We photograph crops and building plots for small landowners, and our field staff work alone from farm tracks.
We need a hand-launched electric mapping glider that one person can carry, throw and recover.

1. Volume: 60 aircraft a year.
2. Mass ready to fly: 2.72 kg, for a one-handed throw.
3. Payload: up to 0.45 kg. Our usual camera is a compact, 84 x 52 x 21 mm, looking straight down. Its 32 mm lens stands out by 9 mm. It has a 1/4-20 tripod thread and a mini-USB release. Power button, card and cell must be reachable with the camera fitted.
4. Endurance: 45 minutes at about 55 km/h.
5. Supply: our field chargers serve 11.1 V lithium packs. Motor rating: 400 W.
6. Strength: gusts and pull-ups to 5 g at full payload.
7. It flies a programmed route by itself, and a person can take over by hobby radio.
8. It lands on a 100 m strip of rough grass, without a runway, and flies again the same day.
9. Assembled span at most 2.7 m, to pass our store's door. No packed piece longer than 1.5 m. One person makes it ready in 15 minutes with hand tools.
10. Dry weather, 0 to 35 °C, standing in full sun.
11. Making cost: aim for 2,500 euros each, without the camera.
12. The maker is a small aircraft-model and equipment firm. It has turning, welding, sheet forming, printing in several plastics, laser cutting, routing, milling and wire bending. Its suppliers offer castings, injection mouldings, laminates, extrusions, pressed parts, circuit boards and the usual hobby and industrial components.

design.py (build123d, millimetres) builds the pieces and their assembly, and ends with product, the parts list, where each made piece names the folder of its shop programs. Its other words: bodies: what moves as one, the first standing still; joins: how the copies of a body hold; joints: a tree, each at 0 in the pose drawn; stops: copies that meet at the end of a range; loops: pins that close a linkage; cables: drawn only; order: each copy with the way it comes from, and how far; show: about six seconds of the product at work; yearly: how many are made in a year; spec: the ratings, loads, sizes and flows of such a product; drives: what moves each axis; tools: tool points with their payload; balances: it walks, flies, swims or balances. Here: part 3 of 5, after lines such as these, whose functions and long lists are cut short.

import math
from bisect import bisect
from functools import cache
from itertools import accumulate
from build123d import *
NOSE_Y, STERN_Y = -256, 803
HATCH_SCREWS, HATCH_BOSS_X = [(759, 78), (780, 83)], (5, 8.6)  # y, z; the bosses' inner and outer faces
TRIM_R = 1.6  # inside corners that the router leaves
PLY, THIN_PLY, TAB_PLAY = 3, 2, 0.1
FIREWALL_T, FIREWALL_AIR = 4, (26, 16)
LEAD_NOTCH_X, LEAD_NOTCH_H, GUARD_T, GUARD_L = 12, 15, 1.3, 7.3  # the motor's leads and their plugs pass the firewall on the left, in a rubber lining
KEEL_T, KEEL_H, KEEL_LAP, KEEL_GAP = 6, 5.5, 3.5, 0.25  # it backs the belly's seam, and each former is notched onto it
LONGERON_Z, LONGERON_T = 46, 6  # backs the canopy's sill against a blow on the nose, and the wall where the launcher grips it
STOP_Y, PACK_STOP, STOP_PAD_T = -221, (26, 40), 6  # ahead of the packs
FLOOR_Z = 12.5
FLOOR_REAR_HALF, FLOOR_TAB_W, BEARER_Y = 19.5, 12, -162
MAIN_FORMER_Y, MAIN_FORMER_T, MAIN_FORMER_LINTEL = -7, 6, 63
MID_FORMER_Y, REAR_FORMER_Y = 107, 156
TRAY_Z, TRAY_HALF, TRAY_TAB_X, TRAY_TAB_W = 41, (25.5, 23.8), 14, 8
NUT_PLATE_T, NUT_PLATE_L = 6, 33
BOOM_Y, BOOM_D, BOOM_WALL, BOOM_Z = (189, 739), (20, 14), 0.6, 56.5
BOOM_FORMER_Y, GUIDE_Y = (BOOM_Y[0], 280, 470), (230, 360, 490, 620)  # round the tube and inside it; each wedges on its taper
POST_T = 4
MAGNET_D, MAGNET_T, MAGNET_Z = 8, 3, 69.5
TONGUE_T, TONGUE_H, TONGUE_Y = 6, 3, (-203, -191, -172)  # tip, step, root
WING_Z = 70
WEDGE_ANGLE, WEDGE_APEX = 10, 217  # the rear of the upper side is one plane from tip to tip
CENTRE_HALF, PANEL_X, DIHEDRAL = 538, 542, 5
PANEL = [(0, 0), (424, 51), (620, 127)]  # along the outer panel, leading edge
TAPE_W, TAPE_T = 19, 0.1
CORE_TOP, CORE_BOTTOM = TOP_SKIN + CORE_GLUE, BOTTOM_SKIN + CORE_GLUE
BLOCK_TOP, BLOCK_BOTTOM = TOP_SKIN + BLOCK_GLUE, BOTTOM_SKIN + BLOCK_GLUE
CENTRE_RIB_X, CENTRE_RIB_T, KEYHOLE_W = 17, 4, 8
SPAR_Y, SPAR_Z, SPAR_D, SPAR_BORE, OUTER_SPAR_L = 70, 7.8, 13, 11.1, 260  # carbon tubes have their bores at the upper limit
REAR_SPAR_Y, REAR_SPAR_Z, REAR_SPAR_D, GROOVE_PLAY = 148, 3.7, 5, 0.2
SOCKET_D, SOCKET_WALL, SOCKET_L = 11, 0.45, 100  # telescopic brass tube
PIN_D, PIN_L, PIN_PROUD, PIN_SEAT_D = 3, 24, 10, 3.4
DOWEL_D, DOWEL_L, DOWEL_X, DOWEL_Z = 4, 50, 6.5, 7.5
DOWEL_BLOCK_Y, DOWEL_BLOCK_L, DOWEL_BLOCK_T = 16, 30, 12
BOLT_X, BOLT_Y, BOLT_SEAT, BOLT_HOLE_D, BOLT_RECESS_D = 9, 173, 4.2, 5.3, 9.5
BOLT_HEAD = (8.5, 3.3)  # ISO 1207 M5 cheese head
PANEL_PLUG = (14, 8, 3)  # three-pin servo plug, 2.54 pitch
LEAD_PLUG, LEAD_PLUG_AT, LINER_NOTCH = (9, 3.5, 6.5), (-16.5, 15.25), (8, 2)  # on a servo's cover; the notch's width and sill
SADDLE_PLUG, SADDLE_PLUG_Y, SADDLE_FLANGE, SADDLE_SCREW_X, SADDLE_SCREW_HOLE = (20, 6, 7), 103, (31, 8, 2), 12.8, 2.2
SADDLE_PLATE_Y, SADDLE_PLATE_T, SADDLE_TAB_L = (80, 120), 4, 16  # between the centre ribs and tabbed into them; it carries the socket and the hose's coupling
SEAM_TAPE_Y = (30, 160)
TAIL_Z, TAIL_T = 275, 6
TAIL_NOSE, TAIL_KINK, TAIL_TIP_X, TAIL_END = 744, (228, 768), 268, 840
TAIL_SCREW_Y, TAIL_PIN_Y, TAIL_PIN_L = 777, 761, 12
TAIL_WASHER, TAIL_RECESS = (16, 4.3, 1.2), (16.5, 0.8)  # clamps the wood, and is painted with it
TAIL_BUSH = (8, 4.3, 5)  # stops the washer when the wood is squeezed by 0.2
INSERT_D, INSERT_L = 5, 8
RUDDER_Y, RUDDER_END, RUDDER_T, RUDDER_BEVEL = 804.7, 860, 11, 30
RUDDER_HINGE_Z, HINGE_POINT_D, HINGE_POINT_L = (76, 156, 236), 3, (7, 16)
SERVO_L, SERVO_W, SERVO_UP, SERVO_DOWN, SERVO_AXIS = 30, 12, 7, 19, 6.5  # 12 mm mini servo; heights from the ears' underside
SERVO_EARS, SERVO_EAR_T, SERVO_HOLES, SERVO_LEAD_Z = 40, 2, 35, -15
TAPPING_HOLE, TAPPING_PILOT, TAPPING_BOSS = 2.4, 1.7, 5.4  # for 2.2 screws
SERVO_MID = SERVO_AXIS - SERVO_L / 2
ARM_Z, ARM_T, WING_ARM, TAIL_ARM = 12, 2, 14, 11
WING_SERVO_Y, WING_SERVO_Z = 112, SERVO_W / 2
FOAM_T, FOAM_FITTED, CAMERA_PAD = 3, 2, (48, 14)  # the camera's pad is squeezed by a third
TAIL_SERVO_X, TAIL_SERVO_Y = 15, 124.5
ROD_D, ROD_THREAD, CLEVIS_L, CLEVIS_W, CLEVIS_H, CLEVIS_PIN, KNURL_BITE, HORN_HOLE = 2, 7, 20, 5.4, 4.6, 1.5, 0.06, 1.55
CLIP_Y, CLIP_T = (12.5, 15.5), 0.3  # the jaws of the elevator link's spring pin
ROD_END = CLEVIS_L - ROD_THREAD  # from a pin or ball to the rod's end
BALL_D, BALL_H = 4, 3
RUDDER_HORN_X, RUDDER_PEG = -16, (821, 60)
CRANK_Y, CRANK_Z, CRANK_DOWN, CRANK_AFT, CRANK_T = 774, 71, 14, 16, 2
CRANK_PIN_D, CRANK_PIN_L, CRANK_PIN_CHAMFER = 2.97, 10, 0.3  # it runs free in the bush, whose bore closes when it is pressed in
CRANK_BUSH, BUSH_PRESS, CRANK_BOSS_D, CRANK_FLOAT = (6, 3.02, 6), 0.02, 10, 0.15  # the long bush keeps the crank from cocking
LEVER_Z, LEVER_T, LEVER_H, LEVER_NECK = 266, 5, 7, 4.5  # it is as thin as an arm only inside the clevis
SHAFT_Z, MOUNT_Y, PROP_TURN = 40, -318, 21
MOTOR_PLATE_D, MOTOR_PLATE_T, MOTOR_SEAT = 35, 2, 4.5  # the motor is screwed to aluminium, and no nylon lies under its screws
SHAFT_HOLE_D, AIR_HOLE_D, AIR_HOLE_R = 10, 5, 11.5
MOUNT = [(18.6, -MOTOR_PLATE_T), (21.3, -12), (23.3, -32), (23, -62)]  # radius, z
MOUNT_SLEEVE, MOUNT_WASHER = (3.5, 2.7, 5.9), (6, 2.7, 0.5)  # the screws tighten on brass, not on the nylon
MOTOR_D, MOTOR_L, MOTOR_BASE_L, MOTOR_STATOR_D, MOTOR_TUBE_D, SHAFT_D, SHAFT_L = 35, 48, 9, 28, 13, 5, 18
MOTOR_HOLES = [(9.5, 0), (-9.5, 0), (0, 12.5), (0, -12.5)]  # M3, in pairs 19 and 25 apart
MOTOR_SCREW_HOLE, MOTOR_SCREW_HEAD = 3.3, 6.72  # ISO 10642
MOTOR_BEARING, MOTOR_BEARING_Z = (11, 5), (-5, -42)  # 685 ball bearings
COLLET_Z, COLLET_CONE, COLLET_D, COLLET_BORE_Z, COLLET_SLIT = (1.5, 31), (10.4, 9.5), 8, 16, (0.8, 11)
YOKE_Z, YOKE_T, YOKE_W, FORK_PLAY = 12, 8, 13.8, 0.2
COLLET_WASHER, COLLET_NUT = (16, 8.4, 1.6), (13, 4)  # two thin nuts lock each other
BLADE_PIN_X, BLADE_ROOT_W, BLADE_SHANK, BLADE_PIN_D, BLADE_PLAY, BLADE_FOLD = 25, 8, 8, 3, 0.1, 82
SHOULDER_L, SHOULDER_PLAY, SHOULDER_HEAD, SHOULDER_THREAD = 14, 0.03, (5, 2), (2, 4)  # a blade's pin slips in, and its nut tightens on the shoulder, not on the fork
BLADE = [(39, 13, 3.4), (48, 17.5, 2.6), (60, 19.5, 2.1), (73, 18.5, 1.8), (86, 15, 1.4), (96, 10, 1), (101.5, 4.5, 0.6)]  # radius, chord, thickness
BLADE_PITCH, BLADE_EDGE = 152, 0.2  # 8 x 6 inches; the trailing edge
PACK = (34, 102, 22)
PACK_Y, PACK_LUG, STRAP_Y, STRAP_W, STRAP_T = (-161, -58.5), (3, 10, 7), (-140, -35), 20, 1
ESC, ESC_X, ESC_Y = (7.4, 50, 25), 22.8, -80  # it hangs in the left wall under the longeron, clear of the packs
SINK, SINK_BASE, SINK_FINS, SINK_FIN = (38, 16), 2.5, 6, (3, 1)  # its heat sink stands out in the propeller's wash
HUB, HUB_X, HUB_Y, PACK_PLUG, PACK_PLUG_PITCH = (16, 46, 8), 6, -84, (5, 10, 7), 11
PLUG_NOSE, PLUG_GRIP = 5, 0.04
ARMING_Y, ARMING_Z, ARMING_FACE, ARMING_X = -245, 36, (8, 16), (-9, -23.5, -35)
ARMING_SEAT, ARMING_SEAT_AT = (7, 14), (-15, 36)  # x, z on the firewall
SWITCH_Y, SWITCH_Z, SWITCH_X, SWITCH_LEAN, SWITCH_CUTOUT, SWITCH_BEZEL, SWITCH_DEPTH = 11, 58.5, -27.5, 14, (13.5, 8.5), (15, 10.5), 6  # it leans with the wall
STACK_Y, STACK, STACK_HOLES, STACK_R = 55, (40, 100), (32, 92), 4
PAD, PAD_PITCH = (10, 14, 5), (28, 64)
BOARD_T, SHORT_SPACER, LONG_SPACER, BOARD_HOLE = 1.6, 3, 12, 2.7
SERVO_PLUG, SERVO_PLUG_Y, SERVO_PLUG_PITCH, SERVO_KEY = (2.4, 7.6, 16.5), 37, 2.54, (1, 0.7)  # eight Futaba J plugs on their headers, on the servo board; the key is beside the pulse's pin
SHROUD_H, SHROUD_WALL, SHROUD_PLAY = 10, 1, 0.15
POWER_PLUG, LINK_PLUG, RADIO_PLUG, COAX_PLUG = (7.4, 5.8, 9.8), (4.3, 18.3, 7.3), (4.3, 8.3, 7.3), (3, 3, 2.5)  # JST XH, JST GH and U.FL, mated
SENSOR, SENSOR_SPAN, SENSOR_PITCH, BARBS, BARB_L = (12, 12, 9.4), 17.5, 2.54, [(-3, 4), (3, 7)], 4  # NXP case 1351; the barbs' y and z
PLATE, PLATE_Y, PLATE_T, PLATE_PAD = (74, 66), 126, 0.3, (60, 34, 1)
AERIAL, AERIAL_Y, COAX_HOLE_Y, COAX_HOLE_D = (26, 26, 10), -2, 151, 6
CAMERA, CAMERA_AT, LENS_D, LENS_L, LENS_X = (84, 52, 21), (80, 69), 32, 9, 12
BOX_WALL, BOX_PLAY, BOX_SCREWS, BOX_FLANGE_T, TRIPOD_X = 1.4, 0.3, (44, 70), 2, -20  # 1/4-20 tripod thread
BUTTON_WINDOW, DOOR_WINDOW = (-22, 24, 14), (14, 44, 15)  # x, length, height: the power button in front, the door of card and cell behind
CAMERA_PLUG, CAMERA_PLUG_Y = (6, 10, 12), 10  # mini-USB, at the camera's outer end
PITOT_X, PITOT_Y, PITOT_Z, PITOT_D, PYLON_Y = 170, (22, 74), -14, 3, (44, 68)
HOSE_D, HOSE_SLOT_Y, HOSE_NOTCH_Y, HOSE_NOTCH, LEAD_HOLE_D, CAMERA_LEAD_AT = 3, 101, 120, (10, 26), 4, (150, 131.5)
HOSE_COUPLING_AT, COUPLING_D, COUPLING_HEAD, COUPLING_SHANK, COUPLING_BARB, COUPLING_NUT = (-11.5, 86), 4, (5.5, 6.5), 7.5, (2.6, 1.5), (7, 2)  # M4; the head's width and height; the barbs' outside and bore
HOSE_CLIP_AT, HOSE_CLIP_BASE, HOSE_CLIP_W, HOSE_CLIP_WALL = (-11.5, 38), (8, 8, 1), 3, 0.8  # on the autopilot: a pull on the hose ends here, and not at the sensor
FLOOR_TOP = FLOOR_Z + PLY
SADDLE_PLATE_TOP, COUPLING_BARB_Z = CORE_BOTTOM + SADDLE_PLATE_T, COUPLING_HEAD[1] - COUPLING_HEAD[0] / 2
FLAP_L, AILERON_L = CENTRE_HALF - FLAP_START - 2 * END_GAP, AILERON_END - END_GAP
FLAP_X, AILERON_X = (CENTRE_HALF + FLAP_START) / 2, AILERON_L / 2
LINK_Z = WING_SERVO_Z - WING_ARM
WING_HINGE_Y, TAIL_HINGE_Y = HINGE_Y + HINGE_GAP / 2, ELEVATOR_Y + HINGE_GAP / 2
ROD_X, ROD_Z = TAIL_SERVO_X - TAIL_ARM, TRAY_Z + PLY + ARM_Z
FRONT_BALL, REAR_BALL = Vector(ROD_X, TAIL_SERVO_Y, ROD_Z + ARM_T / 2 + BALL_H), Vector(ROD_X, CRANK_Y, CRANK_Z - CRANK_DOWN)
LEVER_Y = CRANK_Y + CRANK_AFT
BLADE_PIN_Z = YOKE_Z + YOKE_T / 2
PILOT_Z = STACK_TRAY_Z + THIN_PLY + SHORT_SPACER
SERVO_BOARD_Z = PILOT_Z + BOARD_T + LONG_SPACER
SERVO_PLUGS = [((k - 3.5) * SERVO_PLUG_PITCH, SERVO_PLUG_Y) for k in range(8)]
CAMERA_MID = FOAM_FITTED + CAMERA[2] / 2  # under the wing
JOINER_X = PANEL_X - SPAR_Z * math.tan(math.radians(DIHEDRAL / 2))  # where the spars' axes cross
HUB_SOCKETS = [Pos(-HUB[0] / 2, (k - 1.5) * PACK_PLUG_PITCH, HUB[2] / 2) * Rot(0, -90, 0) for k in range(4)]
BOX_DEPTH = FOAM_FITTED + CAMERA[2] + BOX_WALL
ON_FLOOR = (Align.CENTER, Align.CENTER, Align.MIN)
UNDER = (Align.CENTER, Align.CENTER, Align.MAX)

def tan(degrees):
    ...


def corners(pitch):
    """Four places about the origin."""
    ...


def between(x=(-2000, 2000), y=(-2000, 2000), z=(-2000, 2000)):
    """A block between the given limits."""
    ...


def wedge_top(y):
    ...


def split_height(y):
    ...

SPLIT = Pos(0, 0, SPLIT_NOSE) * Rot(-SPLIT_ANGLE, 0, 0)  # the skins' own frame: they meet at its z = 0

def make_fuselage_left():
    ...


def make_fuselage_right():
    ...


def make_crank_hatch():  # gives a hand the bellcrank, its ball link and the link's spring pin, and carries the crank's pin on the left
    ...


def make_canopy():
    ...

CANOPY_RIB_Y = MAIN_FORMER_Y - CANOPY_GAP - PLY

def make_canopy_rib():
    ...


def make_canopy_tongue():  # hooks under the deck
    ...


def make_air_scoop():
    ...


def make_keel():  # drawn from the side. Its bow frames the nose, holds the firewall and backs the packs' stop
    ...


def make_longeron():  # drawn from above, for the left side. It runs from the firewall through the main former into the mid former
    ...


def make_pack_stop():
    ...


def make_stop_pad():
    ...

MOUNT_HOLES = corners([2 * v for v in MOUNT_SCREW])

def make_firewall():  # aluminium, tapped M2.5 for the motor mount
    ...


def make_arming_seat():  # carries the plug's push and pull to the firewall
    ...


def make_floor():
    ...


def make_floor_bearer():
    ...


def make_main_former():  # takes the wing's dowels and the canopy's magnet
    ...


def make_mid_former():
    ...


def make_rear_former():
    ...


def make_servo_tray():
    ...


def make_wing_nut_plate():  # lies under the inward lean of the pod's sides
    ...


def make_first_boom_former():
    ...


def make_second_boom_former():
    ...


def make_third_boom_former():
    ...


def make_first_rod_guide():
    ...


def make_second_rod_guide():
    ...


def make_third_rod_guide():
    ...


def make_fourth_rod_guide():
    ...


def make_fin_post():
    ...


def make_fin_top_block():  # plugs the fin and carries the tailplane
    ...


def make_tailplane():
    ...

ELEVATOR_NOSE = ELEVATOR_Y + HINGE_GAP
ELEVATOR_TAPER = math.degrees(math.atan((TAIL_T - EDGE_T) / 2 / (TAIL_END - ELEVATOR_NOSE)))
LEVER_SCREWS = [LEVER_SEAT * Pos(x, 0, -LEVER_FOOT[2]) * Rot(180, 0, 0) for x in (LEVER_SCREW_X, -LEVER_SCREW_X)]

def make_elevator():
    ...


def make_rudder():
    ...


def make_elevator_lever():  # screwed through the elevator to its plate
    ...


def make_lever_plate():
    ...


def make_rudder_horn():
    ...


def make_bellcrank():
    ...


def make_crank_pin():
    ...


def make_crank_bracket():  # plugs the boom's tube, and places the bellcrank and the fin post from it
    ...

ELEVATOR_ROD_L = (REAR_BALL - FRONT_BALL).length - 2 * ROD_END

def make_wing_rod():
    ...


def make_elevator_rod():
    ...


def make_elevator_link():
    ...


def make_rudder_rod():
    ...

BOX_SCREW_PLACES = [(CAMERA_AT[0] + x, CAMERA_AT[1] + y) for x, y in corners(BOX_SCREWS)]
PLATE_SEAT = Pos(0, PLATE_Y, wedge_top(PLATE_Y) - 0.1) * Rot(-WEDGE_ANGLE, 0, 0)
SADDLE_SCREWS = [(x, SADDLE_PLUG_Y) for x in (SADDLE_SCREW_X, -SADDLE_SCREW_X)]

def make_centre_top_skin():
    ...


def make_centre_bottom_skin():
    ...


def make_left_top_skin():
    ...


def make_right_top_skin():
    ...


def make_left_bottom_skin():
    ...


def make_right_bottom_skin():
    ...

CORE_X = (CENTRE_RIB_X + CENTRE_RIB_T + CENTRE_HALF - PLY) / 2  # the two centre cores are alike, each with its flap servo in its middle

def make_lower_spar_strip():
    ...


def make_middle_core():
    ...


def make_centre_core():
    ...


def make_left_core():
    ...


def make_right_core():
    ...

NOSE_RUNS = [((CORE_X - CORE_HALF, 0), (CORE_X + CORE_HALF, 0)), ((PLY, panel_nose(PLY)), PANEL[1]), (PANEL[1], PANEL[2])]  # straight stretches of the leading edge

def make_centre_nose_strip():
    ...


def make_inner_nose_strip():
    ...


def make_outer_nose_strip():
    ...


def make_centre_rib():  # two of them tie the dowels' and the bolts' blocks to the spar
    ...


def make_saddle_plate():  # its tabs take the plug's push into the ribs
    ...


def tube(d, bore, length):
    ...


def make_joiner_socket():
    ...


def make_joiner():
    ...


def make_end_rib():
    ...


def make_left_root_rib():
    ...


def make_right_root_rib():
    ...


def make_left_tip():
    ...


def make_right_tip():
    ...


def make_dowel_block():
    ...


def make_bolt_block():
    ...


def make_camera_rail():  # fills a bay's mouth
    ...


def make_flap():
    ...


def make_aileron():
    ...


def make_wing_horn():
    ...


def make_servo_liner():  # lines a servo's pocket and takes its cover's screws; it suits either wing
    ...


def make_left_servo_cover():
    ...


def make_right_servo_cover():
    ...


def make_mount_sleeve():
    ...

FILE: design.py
def make_plug_shroud():  # stands round the servo headers, and takes each plug only with its key to the front
    length, width = len(SERVO_PLUGS) * SERVO_PLUG_PITCH + 2 * SHROUD_PLAY, SERVO_PLUG[1] + 2 * SHROUD_PLAY
    with BuildPart() as shroud:
        with BuildSketch():
            with Locations((0, -SERVO_KEY[1] / 2)):
                RectangleRounded(length + 2 * SHROUD_WALL, width + SERVO_KEY[1] + 2 * SHROUD_WALL, SHROUD_WALL)
            Rectangle(length, width, mode=Mode.SUBTRACT)
            with Locations(*[(x, -width / 2) for x, y in SERVO_PLUGS]):
                Rectangle(SERVO_KEY[0] + 2 * SHROUD_PLAY, 2 * SERVO_KEY[1], mode=Mode.SUBTRACT)
        extrude(amount=SHROUD_H)
    return shroud.part


def pad(length, width, thickness, holes=()):
    with BuildPart() as cut:
        with BuildSketch():
            RectangleRounded(length, width, 2)
            for x, y, d in holes:
                with Locations((x, y)):
                    Circle(d / 2, mode=Mode.SUBTRACT)
        extrude(amount=thickness)
    return cut.part


def make_tray_pad():
    return pad(*PAD)


def make_aerial_pad():
    return pad(*PLATE_PAD)


def make_camera_pad():
    return pad(*CAMERA_PAD, FOAM_T)


def make_aerial_plate():
    return pad(*PLATE, PLATE_T, [(0, COAX_HOLE_Y - PLATE_Y, COAX_HOLE_D)])


def make_camera_box():
    """Hangs under the wing, which closes its top. The camera is switched on, charged and emptied through its windows"""
    length, width = (v + 2 * (BOX_PLAY + BOX_WALL) for v in CAMERA[:2])
    screws = [(x - CAMERA_AT[0], y - CAMERA_AT[1]) for x, y in BOX_SCREW_PLACES]
    with BuildPart() as box:
        with BuildSketch():
            RectangleRounded(length, width, 5)
        extrude(amount=-BOX_DEPTH)
        fillet(box.edges().group_by(Axis.Z)[0], 2)
        with BuildSketch():
            with Locations(*screws[:2]):
                with Locations((0, BOX_SCREWS[1] / 2)):
                    SlotCenterToCenter(BOX_SCREWS[1], 10, rotation=90)
            with Locations(*screws):
                Circle(BOARD_HOLE / 2, mode=Mode.SUBTRACT)
        extrude(amount=-BOX_FLANGE_T)
        with Locations((LENS_X, 0, -BOX_DEPTH)):
            Cone(LENS_D / 2 + 2.5, LENS_D / 2 + 5, LENS_L + 1, align=UNDER)  # guards the lens on landing
            Cylinder(LENS_D / 2 + 1, 4 * LENS_L, mode=Mode.SUBTRACT)
        with BuildSketch():
            RectangleRounded(length - 2 * BOX_WALL, width - 2 * BOX_WALL, 5 - BOX_WALL)
        extrude(amount=BOX_WALL - BOX_DEPTH, mode=Mode.SUBTRACT)
        with Locations(Pos(TRIPOD_X, width / 2, -CAMERA_MID) * Rot(-90, 0, 0)):
            Hole(3.3, 2 * BOX_WALL)
        for way, (x, *size) in ((1, BUTTON_WINDOW), (-1, DOOR_WINDOW)):
            with BuildSketch(Plane.XZ):
                with Locations((x, -CAMERA_MID)):
                    RectangleRounded(*size, 3)
            extrude(amount=way * width, mode=Mode.SUBTRACT)
        with BuildSketch(Plane.YZ):
            with Locations((CAMERA_PLUG_Y, -CAMERA_MID)):
                RectangleRounded(CAMERA_PLUG[1] + 2, CAMERA_PLUG[0] + 2, 2)
        extrude(amount=length, mode=Mode.SUBTRACT)
    return box.part


def make_pitot():
    return tube(PITOT_D, PITOT_D - 2 * SOCKET_WALL, PITOT_Y[1] - PITOT_Y[0])


def make_pitot_pylon():
    length = PYLON_Y[1] - PYLON_Y[0]
    with BuildPart() as pylon:
        for z, half, thick in ((0, length / 2 + 4, 4), (PITOT_Z / 3, length / 2, 2), (PITOT_Z, length / 2 - 2, 1.6)):
            with BuildSketch(Plane.XY.offset(z)):
                Ellipse(thick, half)
        loft(ruled=True)
        with Locations(Pos(0, 0, PITOT_Z) * Rot(90, 0, 0)):
            Cylinder(PITOT_D, length)
            Hole(PITOT_D / 2 + TAB_PLAY / 2)
    return pylon.part


# ---------------------------------------------------------------- Bought parts

BLIND_NUT_M5 = (5, 7, 17, 6.5, 1.2)  # thread, height, flange, barrel, sheet
BLIND_NUT_M2_5 = (2.5, 4.4, 7, 3.4, 0.6)


def blind_nut(thread, height, flange, barrel, sheet):  # without its prongs, which sink into the wood
    with BuildPart() as nut:
        Cylinder(flange / 2, sheet, align=ON_FLOOR)
        Cylinder(barrel / 2, height - sheet, align=UNDER)
        Hole(thread / 2)
    return nut.part


def screw(d, length, head_d, head_h, head="cap"):
    with BuildPart() as part:
        Cylinder(d / 2, length, align=UNDER)
        if head == "countersunk":
            Cone(d / 2, head_d / 2, head_h, align=UNDER)
        else:
            Cylinder(head_d / 2, head_h, align=ON_FLOOR)
            fillet(part.edges().group_by(Axis.Z)[-1], head_h * {"cap": 0.1, "cheese": 0.1, "pan": 0.5, "button": 0.85}[head])
        with BuildSketch(Plane.XY.offset(0 if head == "countersunk" else head_h)):
            if head == "pan":
                Rectangle(d, d / 4)
                Rectangle(d / 4, d)
            elif head == "cheese":
                Rectangle(head_d, d / 4)
            else:
                RegularPolygon(0.33 * d, 6, major_radius=False)
        extrude(amount=-head_h / 2, mode=Mode.SUBTRACT)
    return part.part


def nut(d, across, height):
    with BuildPart() as part:
        with BuildSketch():
            RegularPolygon(across / 2, 6, major_radius=False)
            Circle(d / 2, mode=Mode.SUBTRACT)
        extrude(amount=height)
    return part.part


def dowel(d, length):
    with BuildPart() as part:
        Cylinder(d / 2, length, align=ON_FLOOR)
        chamfer(part.edges().filter_by(GeomType.CIRCLE), d / 10)
    return part.part


def block(size, radius, along=Axis.Z):
    """A plain case with its edges along one axis rounded."""
    with BuildPart() as part:
        Box(*size, align=ON_FLOOR)
        fillet(part.edges().filter_by(along), radius)
    return part.part


def make_motor_stator():
    """The origin is on the mounting face."""
    with BuildPart() as stator:
        Cone(MOTOR_D / 2, MOTOR_D / 2 - 2.5, MOTOR_BASE_L, align=UNDER)
        Cylinder(MOTOR_TUBE_D / 2, -MOTOR_BEARING_Z[1], align=UNDER)
        Hole(SHAFT_D / 2 + 1)
        with Locations(*[(0, 0, z) for z in MOTOR_BEARING_Z]):
            Cylinder(MOTOR_BEARING[0] / 2, MOTOR_BEARING[1], align=ON_FLOOR, mode=Mode.SUBTRACT)
        with Locations(*MOTOR_HOLES):
            Hole(1.5, 7)
        with PolarLocations(AIR_HOLE_R, 4, 45):
            Hole(AIR_HOLE_D / 2, MOTOR_BASE_L)
    return stator.part


def make_motor_windings():
    with BuildPart() as windings:
        with BuildSketch(Plane.XY.offset(-MOTOR_BASE_L - 2)):
            Circle(MOTOR_STATOR_D / 2)
            Circle(MOTOR_TUBE_D / 2, mode=Mode.SUBTRACT)
            with PolarLocations(MOTOR_STATOR_D / 2, 12):
                Rectangle(10, 1.2, mode=Mode.SUBTRACT)  # between twelve coils
        extrude(amount=MOTOR_BEARING_Z[1] + MOTOR_BASE_L + 2)
    return windings.part


def make_motor_rotor():
    with BuildPart() as rotor:
        with Locations((0, 0, -MOTOR_L)):
            Cylinder(MOTOR_D / 2, MOTOR_L - MOTOR_BASE_L - 0.5, align=ON_FLOOR)
            chamfer(rotor.edges().group_by(Axis.Z)[0], 1.5)
            with PolarLocations(10, 5):
                Cylinder(3, 10, mode=Mode.SUBTRACT)  # cooling air
        with Locations((0, 0, 3 - MOTOR_L)):
            Cylinder(MOTOR_STATOR_D / 2 + 0.3, MOTOR_L, align=ON_FLOOR, mode=Mode.SUBTRACT)  # inside the magnets
            Cylinder(SHAFT_D / 2, MOTOR_L + SHAFT_L - 3, align=ON_FLOOR)
            Cylinder(SHAFT_D / 2 + 1, MOTOR_L + MOTOR_BEARING_Z[1] - 3.05, align=ON_FLOOR)
        with Locations((0, 0, 0.05)):
            Cylinder(SHAFT_D / 2 + 1.5, 0.6, align=ON_FLOOR)  # the shaft's clip
    return rotor.part


def blade_section(x, chord, thick, angle, belly=0):
    """A cambered section with a round nose and a fine tail. belly: how far its face bulges, at the root."""
    nose, tail, plane = -0.4 * chord, 0.6 * chord, Plane.YZ.offset(x).rotated((-angle, 0, 0))
    back = Edge.make_bezier((nose, 0), (nose, 1.1 * thick - belly), (0.1 * chord, 1.4 * thick - belly), (tail, BLADE_EDGE / 2))
    face = Edge.make_bezier((tail, -BLADE_EDGE / 2), (0.1 * chord, 0.15 * thick - belly), (nose, -0.35 * thick - belly), (nose, 0))
    return plane * Wire([back, Edge.make_line(back @ 1, face @ 0), face])


def make_blade():
    """Swings freely: spin flings it open, and the air folds it. The origin is on the pin. The square heel is the open stop, the slanted back the folded one."""
    r, back = YOKE_T / 2, 90 - BLADE_FOLD
    touch = Vector(0, -r).rotate(Axis.Z, -back)
    sections = [blade_section(BLADE_SHANK - 1, BLADE_ROOT_W - 1.5, r + 0.5, 35, 2),
                *[blade_section(radius - BLADE_PIN_X, chord, thick, math.degrees(math.atan(BLADE_PITCH / (2 * math.pi * radius)))) for radius, chord, thick in BLADE]]
    with BuildPart() as blade:
        with BuildSketch(Plane.XZ):
            with BuildLine():
                Polyline((-r, 0), (-r, r), (BLADE_SHANK, r), (BLADE_SHANK, -r + 1), (r + 1, touch.Y - (r + 1 - touch.X) * tan(back)), touch)
                RadiusArc(touch, (-r, 0), r)
            make_face()
        extrude(amount=BLADE_ROOT_W / 2, both=True)
        add(Solid.make_loft(sections))
        with Locations(Rot(90, 0, 0)):
            Hole(BLADE_PIN_D / 2 + BLADE_PLAY / 2)
    return blade.part


def make_blade_pin():
    """A shoulder screw. The origin is on the shoulder's end."""
    with BuildPart() as pin:
        Cylinder((BLADE_PIN_D - SHOULDER_PLAY) / 2, SHOULDER_L, align=ON_FLOOR)
        Cylinder(SHOULDER_THREAD[0] / 2, SHOULDER_THREAD[1], align=UNDER)
        with Locations((0, 0, SHOULDER_L)):
            Cylinder(SHOULDER_HEAD[0] / 2, SHOULDER_HEAD[1], align=ON_FLOOR)
        with BuildSketch(Plane.XY.offset(SHOULDER_L + SHOULDER_HEAD[1])):
            RegularPolygon(1, 6, major_radius=False)
        extrude(amount=-1.3, mode=Mode.SUBTRACT)
    return pin.part


def make_boom_tube():
    with BuildPart() as boom:
        for wall, mode in ((0, Mode.ADD), (BOOM_WALL, Mode.SUBTRACT)):
            Cone(*(d / 2 - wall for d in BOOM_D), BOOM_Y[1] - BOOM_Y[0], align=ON_FLOOR, mode=mode)
    return boom.part


def make_lead_guard():
    with BuildPart() as guard:
        with BuildSketch():
            RectangleRounded(3 * GUARD_L, LEAD_NOTCH_H, 2, align=(Align.MIN, Align.CENTER))
            with Locations((GUARD_T, 0)):
                RectangleRounded(3 * GUARD_L, LEAD_NOTCH_H - 2 * GUARD_T, 2 - GUARD_T, align=(Align.MIN, Align.CENTER), mode=Mode.SUBTRACT)
            Rectangle(2 * GUARD_L, 2 * LEAD_NOTCH_H, mode=Mode.INTERSECT)
        extrude(amount=FIREWALL_T)
    return guard.part


def make_speed_controller():
    with BuildPart() as controller:
        add(block(ESC, 2.5, Axis.Y))
        side = Plane.YZ.offset(ESC[0] / 2).shift_origin((ESC[0] / 2, 0, ESC[2] / 2))
        with BuildSketch(side):
            RectangleRounded(*SINK, TRIM_R)
        extrude(amount=SINK_BASE)
        with BuildSketch(side.offset(SINK_BASE)):
            with GridLocations(1, (SINK[1] - 3) / (SINK_FINS - 1), 1, SINK_FINS):
                Rectangle(SINK[0] - 2, SINK_FIN[1])
        extrude(amount=SINK_FIN[0])
    return controller.part


def make_servo():
    with BuildPart() as case:
        with Locations((SERVO_MID, 0, -SERVO_DOWN)):
            Box(SERVO_L, SERVO_W, SERVO_DOWN + SERVO_UP, align=ON_FLOOR)
        with BuildSketch():
            with Locations((SERVO_MID, 0)):
                RectangleRounded(SERVO_EARS, SERVO_W, 1)
                with Locations((-SERVO_HOLES / 2, 0), (SERVO_HOLES / 2, 0)):
                    Circle(TAPPING_HOLE / 2, mode=Mode.SUBTRACT)
        extrude(amount=SERVO_EAR_T)
        with Locations((0, 0, SERVO_UP)):
            Cylinder(SERVO_W / 2 - 1, 2, align=ON_FLOOR)  # holds the output's ball bearing
            Cylinder(2.55, 8, mode=Mode.SUBTRACT)
    return case.part


def servo_arm(reach, hole):
    """The output shaft with its arm, which points along +Y, and the arm's screw."""
    with BuildPart() as arm:
        with BuildSketch(Plane.XY.offset(ARM_Z)):
            Circle(3.6)
            with Locations((0, reach)):
                Circle(CLEVIS_H / 2)
            make_hull()
            with Locations((0, reach)):
                Circle(hole / 2, mode=Mode.SUBTRACT)
        extrude(amount=ARM_T / 2, both=True)
        for radius, low, high in ((2.5, SERVO_UP - 3.9, ARM_Z), (3.7, SERVO_UP + 2.1, ARM_Z), (2, ARM_Z, ARM_Z + 2.2)):
            with Locations((0, 0, low)):
                Cylinder(radius, high - low, align=ON_FLOOR)
    return arm.part


def make_clevis(hole=CLEVIS_PIN - KNURL_BITE):
    """The pin's hole lies along X at the origin, the M2 thread along +Y."""
    with BuildPart() as clevis:
        with BuildSketch(Plane.YZ):
            SlotCenterPoint((4.5, 0), (0, 0), CLEVIS_H)
            Circle(hole / 2, mode=Mode.SUBTRACT)
        extrude(amount=CLEVIS_W / 2, both=True)
        with Locations(Pos(0, CLEVIS_L, 0) * Rot(-90, 0, 0)):
            Cylinder(CLEVIS_H / 2 - 0.2, CLEVIS_L / 2, align=UNDER)
            Hole(ROD_D / 2, ROD_THREAD + 1.5)
        Box(ARM_T + 0.3, 17, 2 * CLEVIS_H, mode=Mode.SUBTRACT)
    return clevis.part


def make_spring_pin():
    """Lies as in its clevis. Its leaf ends in two jaws that spring round the clevis's barrel; a fingernail lifts it off."""
    barrel, leaf = CLEVIS_H / 2 - 0.2 - 0.03, CLEVIS_W / 2 + 0.05
    with BuildPart() as pin:
        with BuildSketch(Plane.XZ.offset(-CLIP_Y[1])):
            Circle(barrel + CLIP_T)
            Rectangle(leaf, 2 * CLEVIS_PIN, align=(Align.MIN, Align.CENTER))
            Circle(barrel, mode=Mode.SUBTRACT)
            Rectangle(leaf, 1.7 * barrel, align=(Align.MAX, Align.CENTER), mode=Mode.SUBTRACT)
        extrude(amount=CLIP_Y[1] - CLIP_Y[0])
        add(between((leaf, leaf + CLIP_T), (-CLEVIS_PIN, CLIP_Y[1]), (-CLEVIS_PIN, CLEVIS_PIN)))
        Cylinder(CLEVIS_PIN / 2, 2 * leaf, rotation=(0, 90, 0))
    return pin.part


def make_ball_socket():
    with BuildPart() as socket:
        Cylinder(BALL_D / 2 + 1.3, 2.6)
        with Locations(Pos(0, CLEVIS_L, 0) * Rot(-90, 0, 0)):
            Cylinder(1.25, CLEVIS_L - 2, align=UNDER)
            Cylinder(1.9, CLEVIS_L - 8, align=UNDER)
            Hole(ROD_D / 2, ROD_THREAD + 1.5)
        Sphere(BALL_D / 2 + 0.02, mode=Mode.SUBTRACT)
    return socket.part


def make_ball_stud():
    with BuildPart() as stud:
        Sphere(BALL_D / 2)
        Cylinder(ROD_D / 2, BALL_H + ARM_T, align=UNDER)
        with BuildSketch(Plane.XY.offset(-BALL_H)):
            RegularPolygon(1.75, 6, major_radius=False)
        extrude(amount=1)
    return stud.part


def hinge_point(moving):
    """One half of a pinned hinge about Z: the fixed fork points to -Y, the moving tongue to +Y."""
    r = HINGE_POINT_D / 2
    with BuildPart() as half:
        with BuildSketch():
            SlotCenterPoint((0, (1 if moving else -1) * 1.25), (0, 0), 2)
        extrude(amount=0.5 if moving else 1.1, both=True)
        if moving:
            Hole(0.55)
        else:
            Box(4, 3.2, 1.2, mode=Mode.SUBTRACT)
            Cylinder(0.5, 2)
        with Locations(Pos(0, 1.7 if moving else -1.7, 0) * Rot(-90 if moving else 90, 0, 0)):
            Cylinder(r, HINGE_POINT_L[moving] - 1.7, align=ON_FLOOR)
    return half.part


def tape(length, bend=0):
    """A strip along X that lies over a seam on the X axis; its +Y side falls away by bend."""
    edge, lift = Vector(TAPE_W / 2, 0).rotate(Axis.Z, -bend), Vector(0, TAPE_T)
    with BuildPart() as strip:
        with BuildSketch(Plane.YZ):
            Polygon((-TAPE_W / 2, 0), *([(0, 0), edge, edge + lift, lift] if bend else [edge, edge + lift]), (-TAPE_W / 2, TAPE_T), align=None)
        extrude(amount=length / 2, both=True)
    return strip.part


def make_pack():
    """The lug where the leads come out is on the -X side."""
    with BuildPart() as pack:
        Box(*PACK, align=ON_FLOOR)
        fillet(pack.edges().filter_by(Axis.Y), 3)
        with Locations((-(PACK[0] + PACK_LUG[0]) / 2, PACK[1] / 2 - PACK_LUG[1] / 2, PACK[2] / 2)):
            Box(*PACK_LUG)
    return pack.part

def make_strap():
    with BuildPart() as strap:
        with BuildSketch(Plane.XZ):
            with Locations((0, (PLY + 2 * PACK[2]) / 2)):
                RectangleRounded(PACK[0] + 2 * STRAP_T, PLY + 2 * PACK[2] + 2 * STRAP_T, STRAP_T)
                Rectangle(PACK[0], PLY + 2 * PACK[2], mode=Mode.SUBTRACT)
        extrude(amount=STRAP_W / 2, both=True)
    return strap.part


def make_arming_socket():
    with BuildPart() as socket:
        with BuildSketch(Plane.YZ.offset(ARMING_X[0])):
            RectangleRounded(*ARMING_FACE, TRIM_R)
        extrude(amount=ARMING_X[1] - ARMING_X[0])
        with BuildSketch(Plane.YZ.offset(ARMING_X[1])):
            RectangleRounded(ARMING_FACE[0] - 2, ARMING_FACE[1] - 2, 1)
        extrude(amount=7, mode=Mode.SUBTRACT)
    return socket.part


def make_arming_plug():
    with BuildPart() as plug:
        for x, shrink in ((ARMING_X[1], 0), (ARMING_X[2], 3)):
            with BuildSketch(Plane.YZ.offset(x)):
                RectangleRounded(ARMING_FACE[0] - shrink, ARMING_FACE[1] - 2 * shrink, TRIM_R)
        loft()
        with BuildSketch(Plane.YZ.offset(ARMING_X[1])):
            RectangleRounded(ARMING_FACE[0] - 2, ARMING_FACE[1] - 2, 1)
        extrude(amount=7)
    return plug.part


def make_switch():
    with BuildPart() as switch:
        with BuildSketch(Plane.YZ):
            RectangleRounded(*SWITCH_CUTOUT, TRIM_R)
        extrude(amount=SWITCH_DEPTH)
        with BuildSketch(Plane.YZ):
            RectangleRounded(*SWITCH_BEZEL, 1)
        extrude(amount=-1.5)
        with Locations((-2.75, 2, 0)):
            Box(2.5, 4, 5)  # the slider
        with Locations((SWITCH_DEPTH + 1.25, -3, 0), (SWITCH_DEPTH + 1.25, 3, 0)):
            Box(2.5, 0.6, 3)
    return switch.part


def make_aerial():
    with BuildPart() as aerial:
        Box(*AERIAL, align=ON_FLOOR)
        fillet(aerial.edges().filter_by(Axis.Z), 6)
        fillet(aerial.edges().group_by(Axis.Z)[-1], 2.5)
        with Locations(Pos(0, AERIAL[1] / 2, 4) * Rot(-90, 0, 0)):
            Cylinder(2.5, 4, align=ON_FLOOR)  # the lead's sleeve
    return aerial.part


CAMERA_SOCKET = Pos(CAMERA[0] / 2, CAMERA_PLUG_Y, -CAMERA[2] / 2) * Rot(0, 90, 0)


def make_camera():
    with BuildPart() as camera:
        Box(*CAMERA, align=UNDER)
        fillet(camera.edges().filter_by(Axis.Z), 4)
        with Locations((LENS_X, 0, -CAMERA[2])):
            Cylinder(LENS_D / 2, LENS_L / 2, align=UNDER)
            Cylinder(LENS_D / 2 - 4, LENS_L, align=UNDER)
        with Locations(Pos(TRIPOD_X, CAMERA[1] / 2, -CAMERA[2] / 2) * Rot(-90, 0, 0)):
            Hole(6.35 / 2, 6.5)
        with Locations(CAMERA_SOCKET):
            Box(CAMERA_PLUG[0] - 2, CAMERA_PLUG[1] - 2, PLUG_NOSE + 0.5, align=UNDER, mode=Mode.SUBTRACT)
        for way, (x, length, height) in ((1, (BUTTON_WINDOW[0], 10, 7)), (-1, (DOOR_WINDOW[0], DOOR_WINDOW[1] - 4, DOOR_WINDOW[2] - 3))):
            with BuildSketch(Plane.XZ.offset(way * CAMERA[1] / 2)):  # the gaps round the power button and the door
                with Locations((x, -CAMERA[2] / 2)):
                    RectangleRounded(length, height, 2)
                    RectangleRounded(length - 1, height - 1, 1.5, mode=Mode.SUBTRACT)
            extrude(amount=-way * 0.5, mode=Mode.SUBTRACT)
    return camera.part


def plug(size, radius):
    """The nose on z = 0 goes into the socket."""
    with BuildPart() as part:
        add(block(size, radius))
        Box(size[0] - 2 + PLUG_GRIP, size[1] - 2 + PLUG_GRIP, PLUG_NOSE, align=UNDER)
    return part.part


def make_servo_connector():
    with BuildPart() as part:
        add(block(SERVO_PLUG, 0.3))
        with Locations((0, -SERVO_PLUG[1] / 2, SERVO_PLUG[2])):
            Box(SERVO_KEY[0], 2 * SERVO_KEY[1], SERVO_PLUG[2] - SERVO_PLUG_PITCH, align=UNDER)
    return part.part


def make_saddle_socket():
    """Goes in from below, and is screwed by its flange to the saddle plate."""
    with BuildPart() as socket:
        add(block(SADDLE_PLUG, TRIM_R))
        with BuildSketch():
            RectangleRounded(*SADDLE_FLANGE[:2], 2)
            with Locations((-SADDLE_SCREW_X, 0), (SADDLE_SCREW_X, 0)):
                Circle(SADDLE_SCREW_HOLE / 2, mode=Mode.SUBTRACT)
        extrude(amount=-SADDLE_FLANGE[2])
        with Locations((0, 0, -SADDLE_FLANGE[2])):
            Box(SADDLE_PLUG[0] - 2, SADDLE_PLUG[1] - 2, PLUG_NOSE + 0.5, align=ON_FLOOR, mode=Mode.SUBTRACT)
    return socket.part


def make_pack_hub():
    with BuildPart() as hub:
        add(block(HUB, 2))
        with Locations(*HUB_SOCKETS):
            Box(PACK_PLUG[0] - 2, PACK_PLUG[1] - 2, PLUG_NOSE + 0.5, align=UNDER, mode=Mode.SUBTRACT)
    return hub.part


def make_hose_coupling():
    """A bulkhead elbow. Its head lies on the saddle plate with a barb to the rear, and its shank passes down through it to a nut"""
    (barb, bore), (width, height) = COUPLING_BARB, COUPLING_HEAD
    with BuildPart() as elbow:
        Box(width, width, height, align=ON_FLOOR)
        fillet(elbow.edges().filter_by(Axis.Z), 1)
        Cylinder(COUPLING_D / 2, COUPLING_SHANK, align=UNDER)
        for d, mode in ((barb, Mode.ADD), (bore, Mode.SUBTRACT)):
            with Locations((0, 0, -COUPLING_SHANK - BARB_L)):
                Cylinder(d / 2, BARB_L + COUPLING_SHANK + height - 1, align=ON_FLOOR, mode=mode)
            with Locations(Pos(0, 0, COUPLING_BARB_Z) * Rot(-90, 0, 0)):
                Cylinder(d / 2, width / 2 + BARB_L, align=ON_FLOOR, mode=mode)
    return elbow.part


def make_hose_clip():
    """Its jaws spring round the hose, which lies along X"""
    height, outside = BARBS[0][1], HOSE_D / 2 + HOSE_CLIP_WALL
    with BuildPart() as clip:
        add(block(HOSE_CLIP_BASE, 1))
        with BuildSketch(Plane.YZ):
            Rectangle(HOSE_D, height, align=(Align.CENTER, Align.MIN))
            with Locations((0, height)):
                Circle(outside)
                Circle(HOSE_D / 2, mode=Mode.SUBTRACT)
                Rectangle(HOSE_D / 2, outside + 1, align=(Align.CENTER, Align.MIN), mode=Mode.SUBTRACT)
        extrude(amount=HOSE_CLIP_W / 2, both=True)
    return clip.part


def grommet(hole, bore, panel, flange, lip):
    with BuildPart() as ring:
        with Locations((0, 0, lip / 2), (0, 0, -panel - lip / 2)):
            Cylinder(flange / 2, lip)
        fillet(ring.edges().filter_by(GeomType.CIRCLE), 0.4 * lip)
        Cylinder(hole / 2, panel, align=UNDER)
        Hole(bore / 2)
    return ring.part


def make_insert():
    with BuildPart() as insert:
        Cylinder(INSERT_D / 2, INSERT_L, align=UNDER)
        Hole(2)
    return insert.part


def make_seam_tape():
    """Lies under the step between the centre panel and an outer one. The origin is on the outer panel's root."""
    step = CENTRE_HALF - PANEL_X
    top = [(step - TAPE_W / 2 + 2, 0), (step - 0.5, 0), (step, step * tan(DIHEDRAL)), (step + TAPE_W / 2 + 2, (step + TAPE_W / 2 + 2) * tan(DIHEDRAL))]
    with BuildPart() as strip:
        with BuildSketch(Plane.XZ):
            Polygon(*[(x, z - TAPE_T) for x, z in top], *top[::-1], align=None)
        extrude(amount=(SEAM_TAPE_Y[1] - SEAM_TAPE_Y[0]) / 2, both=True)
    return strip.part


def make_airspeed_sensor():
    """Stands on eight gull-wing leads. The barbs point along +X: the lower takes the pitot hose, the static port is open to the pod."""
    lead, knee, foot = 0.25, SENSOR[1] / 2 + 1.3, SENSOR_SPAN / 2
    with BuildPart() as sensor:
        with Locations((0, 0, lead)):
            Box(*SENSOR, align=ON_FLOOR)
        for x in [(k - 1.5) * SENSOR_PITCH for k in range(4)]:
            with BuildSketch(Plane.YZ.offset(x)):
                Polygon((0, 3), (knee - lead, 3), (knee - lead, 0), (foot, 0), (foot, lead), (knee, lead), (knee, 3 + lead), (0, 3 + lead), align=None)
                mirror(about=Plane.YZ)
            extrude(amount=0.5, both=True)
        with Locations(*[Pos(SENSOR[0] / 2, y, z) * Rot(0, 90, 0) for y, z in BARBS]):
            Cylinder(1.4, BARB_L, align=ON_FLOOR)
    return sensor.part


# ---------------------------------------------------------------- Places. Pairs are listed left, then right

SIDES = (1, -1)
ALONG_X, FORWARD, AFT, OVER = Rot(0, 90, 0), Rot(90, 0, 0), Rot(-90, 0, 0), Rot(180, 0, 0)  # where a piece's own z points
WING = Pos(0, 0, WING_Z)
PANELS = [WING * Pos(side * PANEL_X, 0, 0) * Rot(0, -side * DIHEDRAL, 0) for side in SIDES]
STATIONS = [*[(WING * Pos(side * FLAP_X, 0, 0), side) for side in SIDES], *[(panel * Pos(side * AILERON_X, 0, 0), side) for panel, side in zip(PANELS, SIDES)]]
WING_HINGES = [station * Pos(0, WING_HINGE_Y, wedge_top(WING_HINGE_Y)) * Rot(-WEDGE_ANGLE, 0, 0) for station, side in STATIONS]
LINERS = [station * Pos(0, WING_SERVO_Y, 0) for station, side in STATIONS]
BAYS = [(liner, side) for liner, (station, side) in zip(LINERS, STATIONS)]
WING_SERVOS = [liner * Location(Plane((-side * ARM_Z, 0, WING_SERVO_Z), x_dir=(0, 1, 0), z_dir=(side, 0, 0))) for liner, side in BAYS]
TAIL_SERVOS = [Pos(side * TAIL_SERVO_X, TAIL_SERVO_Y, TRAY_Z + PLY) * Rot(0, 0, -90) for side in SIDES]  # elevator, rudder
EAR_HOLES = [servo * Pos(SERVO_MID + way * SERVO_HOLES / 2, 0, 0) for servo in TAIL_SERVOS for way in SIDES]
ELEVATOR_ROD = Pos(FRONT_BALL) * Rot(math.degrees(math.atan2(REAR_BALL.Z - FRONT_BALL.Z, REAR_BALL.Y - FRONT_BALL.Y)), 0, 0)
CLEVISES = [
    *[liner * Pos(0, 0, LINK_Z) for liner in LINERS],  # on the wing servos
    *[station * Pos(0, WING_HINGE_Y, LINK_Z) * Rot(0, 0, 180) for station, side in STATIONS],  # on the wing horns
    Pos(-ROD_X, TAIL_SERVO_Y, ROD_Z) * ALONG_X, Pos(RUDDER_HORN_X, RUDDER_Y, ROD_Z) * Rot(0, 0, 180) * ALONG_X,  # rudder rod
    Pos(0, LEVER_Y, LEVER_Z) * AFT,  # top of the elevator link
]
LINK_FOOT = Pos(0, LEVER_Y, CRANK_Z) * FORWARD
BALL_SOCKETS = [ELEVATOR_ROD, ELEVATOR_ROD * Pos(0, ELEVATOR_ROD_L + 2 * ROD_END, 0) * Rot(0, 0, 180) * ALONG_X]
TAIL = Pos(0, 0, TAIL_Z)
NOSE = Pos(0, MOUNT_Y, SHAFT_Z) * FORWARD
MOTOR = NOSE * Pos(0, 0, -MOTOR_SEAT)
MOUNT_BOLTS = [NOSE * Pos(x, y, MOUNT[-1][1]) for x, y in MOUNT_HOLES]
PROPELLER = NOSE * Rot(0, 0, PROP_TURN)
BLADES = [PROPELLER * Rot(0, 0, turn) * Pos(BLADE_PIN_X, 0, BLADE_PIN_Z) for turn in (0, 180)]
BLADE_PINS = [place * Pos(0, SHOULDER_L / 2, 0) * FORWARD for place in BLADES]
SWITCH = Pos(SWITCH_X, SWITCH_Y, SWITCH_Z) * Rot(0, SWITCH_LEAN, 0)
SADDLE_SEAT = WING * Pos(0, 0, CORE_BOTTOM)
HOSE_COUPLING = SADDLE_SEAT * Pos(*HOSE_COUPLING_AT, SADDLE_PLATE_T)
PACKS = [Pos(0, y, FLOOR_TOP + k * PACK[2]) for y in PACK_Y for k in (0, 1)]
HUB_Z = FLOOR_TOP + 2 * PACK[2]
PACK_PLUGS = [Pos(HUB_X, HUB_Y, HUB_Z) * socket for socket in HUB_SOCKETS]
STACK_POSTS = [Pos(x, STACK_Y + y) for x, y in corners(STACK_HOLES)]
ON_PILOT, ON_SERVO_BOARD = (Pos(0, STACK_Y, z + BOARD_T) for z in (PILOT_Z, SERVO_BOARD_Z))
PLATE_PLACE = WING * PLATE_SEAT
CAMERA_PLACE = WING * Pos(*CAMERA_AT)
RIB_FACE = -3.5  # along an outer panel, where its plug meets the centre panel's
SPAR_L, REAR_SPAR_L = 2 * (CENTRE_HALF - PLY), PANEL[-1][0] - PLY
TAIL_WASHER_Z = TAIL_T - TAIL_RECESS[1]


def upright(y, thickness):
    """The place of a former whose front face is at y."""
    return Pos(0, y + thickness, 0) * FORWARD


def sideways(x):
    """The place of a flat piece that is drawn as seen from the side."""
    return Location(Plane((x, 0, 0), x_dir=(0, 1, 0), z_dir=(1, 0, 0)))


def outward(frame, side, x, y, z):
    """A place on one side of the wing whose z points to that side's tip."""
    return frame * Pos(side * x, y, z) * Rot(0, side * 90, 0)


def along_the_nose(frames, run):
    """The places of a pair of nose strips."""
    places = []
    for frame, side in zip(frames, SIDES):
        start, end = (Vector(side * x, y, split_height(y)) for x, y in run)
        along = (end - start) * side
        places.append(frame * Location(Plane((start + end) / 2, x_dir=along, z_dir=along.cross(Vector(-along.Y, along.X)))))
    return places


if __name__ == "__main__":
    socket, joiner, end_rib, flap, aileron = make_joiner_socket(), make_joiner(), make_end_rib(), make_flap(), make_aileron()
    wing_horn, wing_rod, rail, blade, tray_pad, sleeve = make_wing_horn(), make_wing_rod(), make_camera_rail(), make_blade(), make_tray_pad(), make_mount_sleeve()
    liner, left_cover, right_cover, centre_core, centre_rib = make_servo_liner(), make_left_servo_cover(), make_right_servo_cover(), make_centre_core(), make_centre_rib()
    centre_strip, inner_strip, outer_strip = make_centre_nose_strip(), make_inner_nose_strip(), make_outer_nose_strip()
    servo, long_arm, clevis, ball_socket, ball_stud = make_servo(), servo_arm(WING_ARM, HORN_HOLE), make_clevis(), make_ball_socket(), make_ball_stud()
    hinge_fork, hinge_tongue, pack, strap, seam_tape = hinge_point(False), hinge_point(True), make_pack(), make_strap(), make_seam_tape()
    flap_tape, aileron_tape = tape(FLAP_L - 4), tape(AILERON_L - 4)
    outer_spar, rear_spar, mount_washer = tube(SPAR_D, SPAR_BORE, OUTER_SPAR_L), tube(REAR_SPAR_D, PIN_D + 0.05, REAR_SPAR_L), tube(*MOUNT_WASHER)
    panel_pin, wing_dowel, clevis_pin, blade_pin = dowel(PIN_D, PIN_L), dowel(DOWEL_D, DOWEL_L), dowel(CLEVIS_PIN, 5), make_blade_pin()
    magnet, bearing, spacer, standoff = tube(MAGNET_D, 0, MAGNET_T), tube(MOTOR_BEARING[0], SHAFT_D + 0.04, MOTOR_BEARING[1]), tube(5, BOARD_HOLE, SHORT_SPACER), nut(2.5, 5, LONG_SPACER)
    small_blind_nut, wing_blind_nut, servo_nut, long_tapping = blind_nut(*BLIND_NUT_M2_5), blind_nut(*BLIND_NUT_M5), nut(2, 4, 1.6), screw(2.2, 9.5, 4.2, 1.83, "pan")
    wing_bolt, motor_screw, mount_screw = screw(5, 12, *BOLT_HEAD, "cheese"), screw(3, 10, MOTOR_SCREW_HEAD, 1.86, "countersunk"), screw(2.5, 12, 4.5, 2.5)
    servo_screw, cover_screw, long_screw, short_screw = screw(2, 8, 4, 1.6, "pan"), screw(2.2, 6.5, 4.2, 1.83, "pan"), screw(2.5, 10, 5, 2.1, "pan"), screw(2.5, 6, 5, 2.1, "pan")
    panel_plug, pack_plug, servo_plug = block(PANEL_PLUG, 0.4, Axis.X), plug(PACK_PLUG, 1), make_servo_connector()
    link_plug, radio_plug, lead_plug, collet_nut = block(LINK_PLUG, 0.5), block(RADIO_PLUG, 0.5), block(LEAD_PLUG, 0.5), nut(COLLET_D, *COLLET_NUT)
    longeron, blade_nut, lower_strip = make_longeron(), nut(SHOULDER_THREAD[0], 4, 2.2), make_lower_spar_strip()
    assembly = Compound(children=[
        Pos(0, 0, 0) * make_fuselage_left(),  # Fuselage left-1
        Pos(0, 0, 0) * make_fuselage_right(),  # Fuselage right-1
        Pos(0, 0, 0) * make_air_scoop(),  # Air scoop-1
        Pos(0, 0, 0) * make_canopy(),  # Canopy-1
        upright(CANOPY_RIB_Y, PLY) * make_canopy_rib(),  # Canopy rib-1
        sideways(-TONGUE_T / 2) * make_canopy_tongue(),  # Canopy tongue-1
        *[Pos(0, y, MAGNET_Z) * AFT * magnet for y in (MAIN_FORMER_Y, MAIN_FORMER_Y - MAGNET_T - 0.1)],  # Magnet
        sideways(-KEEL_T / 2) * make_keel(),  # Keel-1
        *[place * longeron for place in (Pos(0, 0, LONGERON_Z), Pos(0, 0, LONGERON_Z + LONGERON_T) * Rot(0, 180, 0))],  # Longeron
        upright(STOP_Y, PLY) * Pos(0, FLOOR_TOP + PACK_STOP[1] / 2) * make_pack_stop(),  # Pack stop-1
        upright(STOP_Y + PLY, STOP_PAD_T) * Pos(0, FLOOR_TOP + PACK_STOP[1] / 2) * make_stop_pad(),  # Stop pad-1
        upright(NOSE_Y, FIREWALL_T) * make_firewall(),  # Firewall-1
        upright(NOSE_Y, FIREWALL_T) * Pos(LEAD_NOTCH_X, SHAFT_Z) * make_lead_guard(),  # Lead guard-1
        upright(NOSE_Y + FIREWALL_T, PLY) * Pos(*ARMING_SEAT_AT) * make_arming_seat(),  # Arming seat-1
        Pos(0, 0, FLOOR_Z) * make_floor(),  # Floor-1
        upright(BEARER_Y, PLY) * make_floor_bearer(),  # Floor bearer-1
        upright(MAIN_FORMER_Y, MAIN_FORMER_T) * make_main_former(),  # Main former-1
        upright(MID_FORMER_Y, PLY) * make_mid_former(),  # Mid former-1
        upright(REAR_FORMER_Y, PLY) * make_rear_former(),  # Rear former-1
        Pos(0, 0, TRAY_Z) * make_servo_tray(),  # Servo tray-1
        Pos(0, REAR_FORMER_Y, WING_Z - NUT_PLATE_T) * make_wing_nut_plate(),  # Wing nut plate-1
        *[Pos(side * BOLT_X, BOLT_Y, WING_Z - NUT_PLATE_T) * OVER * wing_blind_nut for side in SIDES],  # Wing blind nut
        upright(GUIDE_Y[0], THIN_PLY) * make_first_rod_guide(),  # First rod guide-1
        upright(GUIDE_Y[1], THIN_PLY) * make_second_rod_guide(),  # Second rod guide-1
        upright(GUIDE_Y[2], THIN_PLY) * make_third_rod_guide(),  # Third rod guide-1
        upright(GUIDE_Y[3], THIN_PLY) * make_fourth_rod_guide(),  # Fourth rod guide-1
        Pos(0, BOOM_Y[0], BOOM_Z) * AFT * make_boom_tube(),  # Boom tube-1
        upright(BOOM_FORMER_Y[0], PLY) * make_first_boom_former(),  # First boom former-1
        upright(BOOM_FORMER_Y[1], PLY) * make_second_boom_former(),  # Second boom former-1
        upright(BOOM_FORMER_Y[2], PLY) * make_third_boom_former(),  # Third boom former-1
        upright(STERN_Y - POST_T, POST_T) * make_fin_post(),  # Fin post-1

        Pos(0, 0, 0) * make_fin_top_block(),  # Fin top block-1
        TAIL * Pos(0, TAIL_SCREW_Y, 0) * make_insert(),  # Tail insert-1
        TAIL * Pos(0, TAIL_PIN_Y, 3.5 - TAIL_PIN_L) * dowel(PIN_D, TAIL_PIN_L),  # Tail pin-1
        TAIL * make_tailplane(),  # Tailplane-1
        TAIL * Pos(0, TAIL_SCREW_Y, 0) * tube(*TAIL_BUSH),  # Tail bush-1
        TAIL * Pos(0, TAIL_SCREW_Y, TAIL_WASHER_Z) * tube(*TAIL_WASHER),  # Tail washer-1
        TAIL * Pos(0, TAIL_SCREW_Y, TAIL_WASHER_Z + TAIL_WASHER[2]) * screw(4, 14, 7.6, 2.2, "button"),  # Tail screw-1
        TAIL * make_elevator(),  # Elevator-1
        TAIL * Pos(0, ELEVATOR_NOSE, TAIL_T) * tape(2 * TAIL_TIP_X - 24, ELEVATOR_TAPER),  # Elevator tape-1
        TAIL * make_elevator_lever(),  # Elevator lever-1
        TAIL * make_lever_plate(),  # Lever plate-1
        *[TAIL * place * long_tapping for place in LEVER_SCREWS],  # Lever screw
        Pos(0, 0, 0) * make_rudder(),  # Rudder-1
        Pos(0, 0, 0) * make_rudder_horn(),  # Rudder horn-1
        *[Pos(0, RUDDER_Y, z) * hinge_fork for z in RUDDER_HINGE_Z],  # Hinge fork
        *[Pos(0, RUDDER_Y, z) * hinge_tongue for z in RUDDER_HINGE_Z],  # Hinge tongue

        TAIL_SERVOS[0] * servo,  # Elevator servo-1
        TAIL_SERVOS[0] * Rot(0, 0, 180) * servo_arm(TAIL_ARM, ROD_D),  # Elevator servo arm-1
        TAIL_SERVOS[1] * servo,  # Rudder servo-1
        TAIL_SERVOS[1] * servo_arm(TAIL_ARM, HORN_HOLE),  # Rudder servo arm-1
        *[hole * Pos(0, 0, SERVO_EAR_T) * servo_screw for hole in EAR_HOLES],  # Servo screw
        *[hole * Pos(0, 0, -PLY) * OVER * Rot(0, 0, 30) * servo_nut for hole in EAR_HOLES],  # Servo nut
        *[place * ball_stud for place in (Pos(FRONT_BALL), Pos(REAR_BALL) * ALONG_X)],  # Ball stud
        *[place * ball_socket for place in BALL_SOCKETS],  # Ball socket
        ELEVATOR_ROD * Pos(0, ROD_END, 0) * make_elevator_rod(),  # Elevator rod-1
        Pos(0, 0, 0) * make_crank_bracket(),  # Crank bracket-1
        Pos(0, CRANK_Y, CRANK_Z) * sideways(-CRANK_T / 2) * make_bellcrank(),  # Bellcrank-1
        Pos(-CRANK_BUSH[2] / 2, CRANK_Y, CRANK_Z) * ALONG_X * tube(*CRANK_BUSH),  # Crank bush-1
        Pos(-CRANK_PIN_L / 2, CRANK_Y, CRANK_Z) * ALONG_X * make_crank_pin(),  # Crank pin-1
        Pos(0, 0, 0) * make_crank_hatch(),  # Crank hatch-1
        *[Pos(HATCH_BOSS_X[1], y, z) * ALONG_X * long_tapping for y, z in HATCH_SCREWS],  # Hatch screw
        LINK_FOOT * Pos(0, ROD_END, 0) * make_elevator_link(),  # Elevator link-1
        LINK_FOOT * make_clevis(CLEVIS_PIN + 0.02),  # Link clevis-1
        LINK_FOOT * make_spring_pin(),  # Spring pin-1
        Pos(0, 0, ROD_Z) * make_rudder_rod(),  # Rudder rod-1
        *[place * clevis for place in CLEVISES],  # Clevis
        *[place * Pos(-2.5, 0, 0) * ALONG_X * clevis_pin for place in CLEVISES],  # Clevis pin
        *[place * Pos(0, CLEVIS_L, 0) * AFT * servo_nut for place in [*CLEVISES, LINK_FOOT, *BALL_SOCKETS]],  # Lock nut

        WING * SPLIT * make_centre_top_skin(),  # Centre top skin-1
        WING * SPLIT * make_centre_bottom_skin(),  # Centre bottom skin-1
        WING * make_middle_core(),  # Middle core-1
        *[WING * Pos(side * CORE_X, 0, 0) * centre_core for side in SIDES],  # Centre core
        *[WING * sideways(side * (CENTRE_RIB_X + CENTRE_RIB_T / 2) - CENTRE_RIB_T / 2) * centre_rib for side in SIDES],  # Centre rib
        *[place * centre_strip for place in along_the_nose([WING, WING], NOSE_RUNS[0])],  # Centre nose strip
        *[place * inner_strip for place in along_the_nose(PANELS, NOSE_RUNS[1])],  # Inner nose strip
        *[place * outer_strip for place in along_the_nose(PANELS, NOSE_RUNS[2])],  # Outer nose strip
        outward(WING, 1, -SPAR_L / 2, SPAR_Y, SPAR_Z) * tube(SPAR_D, SPAR_BORE, SPAR_L),  # Centre spar-1
        *[WING * sideways(side * (CENTRE_HALF - PLY / 2) - PLY / 2) * end_rib for side in SIDES],  # End rib
        WING * Pos(0, DOWEL_BLOCK_Y, BLOCK_BOTTOM) * make_dowel_block(),  # Dowel block-1
        *[WING * Pos(side * DOWEL_X, MAIN_FORMER_Y, DOWEL_Z) * AFT * wing_dowel for side in SIDES],  # Wing dowel
        WING * make_bolt_block(),  # Bolt block-1
        *[WING * Pos(side * BOLT_X, BOLT_Y, BOLT_SEAT) * wing_bolt for side in SIDES],  # Wing bolt
        SADDLE_SEAT * make_saddle_plate(),  # Saddle plate-1
        SADDLE_SEAT * Pos(0, SADDLE_PLUG_Y) * make_saddle_socket(),  # Saddle socket-1
        *[SADDLE_SEAT * Pos(x, y, -SADDLE_FLANGE[2]) * OVER * servo_screw for x, y in SADDLE_SCREWS],  # Socket screw
        *[SADDLE_SEAT * Pos(x, y, SADDLE_PLATE_T) * Rot(0, 0, 30) * servo_nut for x, y in SADDLE_SCREWS],  # Socket nut
        SADDLE_SEAT * Pos(0, SADDLE_PLUG_Y, -SADDLE_FLANGE[2]) * OVER * plug(SADDLE_PLUG, TRIM_R),  # Saddle plug-1
        *[outward(frame, side, x, SPAR_Y, SPAR_Z) * socket for frame, side, x in [*[(WING, side, CENTRE_HALF - SOCKET_L) for side in SIDES], *zip(PANELS, SIDES, (1, 1))]],  # Joiner socket
        *[WING * Pos(side * JOINER_X, SPAR_Y, SPAR_Z) * Rot(0, 0, 90 - side * 90) * joiner for side in SIDES],  # Joiner
        PANELS[0] * SPLIT * make_left_top_skin(),  # Left top skin-1
        PANELS[0] * SPLIT * make_left_bottom_skin(),  # Left bottom skin-1
        PANELS[0] * make_left_core(),  # Left core-1
        PANELS[0] * make_left_root_rib(),  # Left root rib-1
        PANELS[0] * make_left_tip(),  # Left tip-1
        PANELS[1] * SPLIT * make_right_top_skin(),  # Right top skin-1
        PANELS[1] * SPLIT * make_right_bottom_skin(),  # Right bottom skin-1
        PANELS[1] * make_right_core(),  # Right core-1
        PANELS[1] * make_right_root_rib(),  # Right root rib-1
        PANELS[1] * make_right_tip(),  # Right tip-1
        *[outward(panel, side, PLY, SPAR_Y, SPAR_Z) * outer_spar for panel, side in zip(PANELS, SIDES)],  # Outer spar
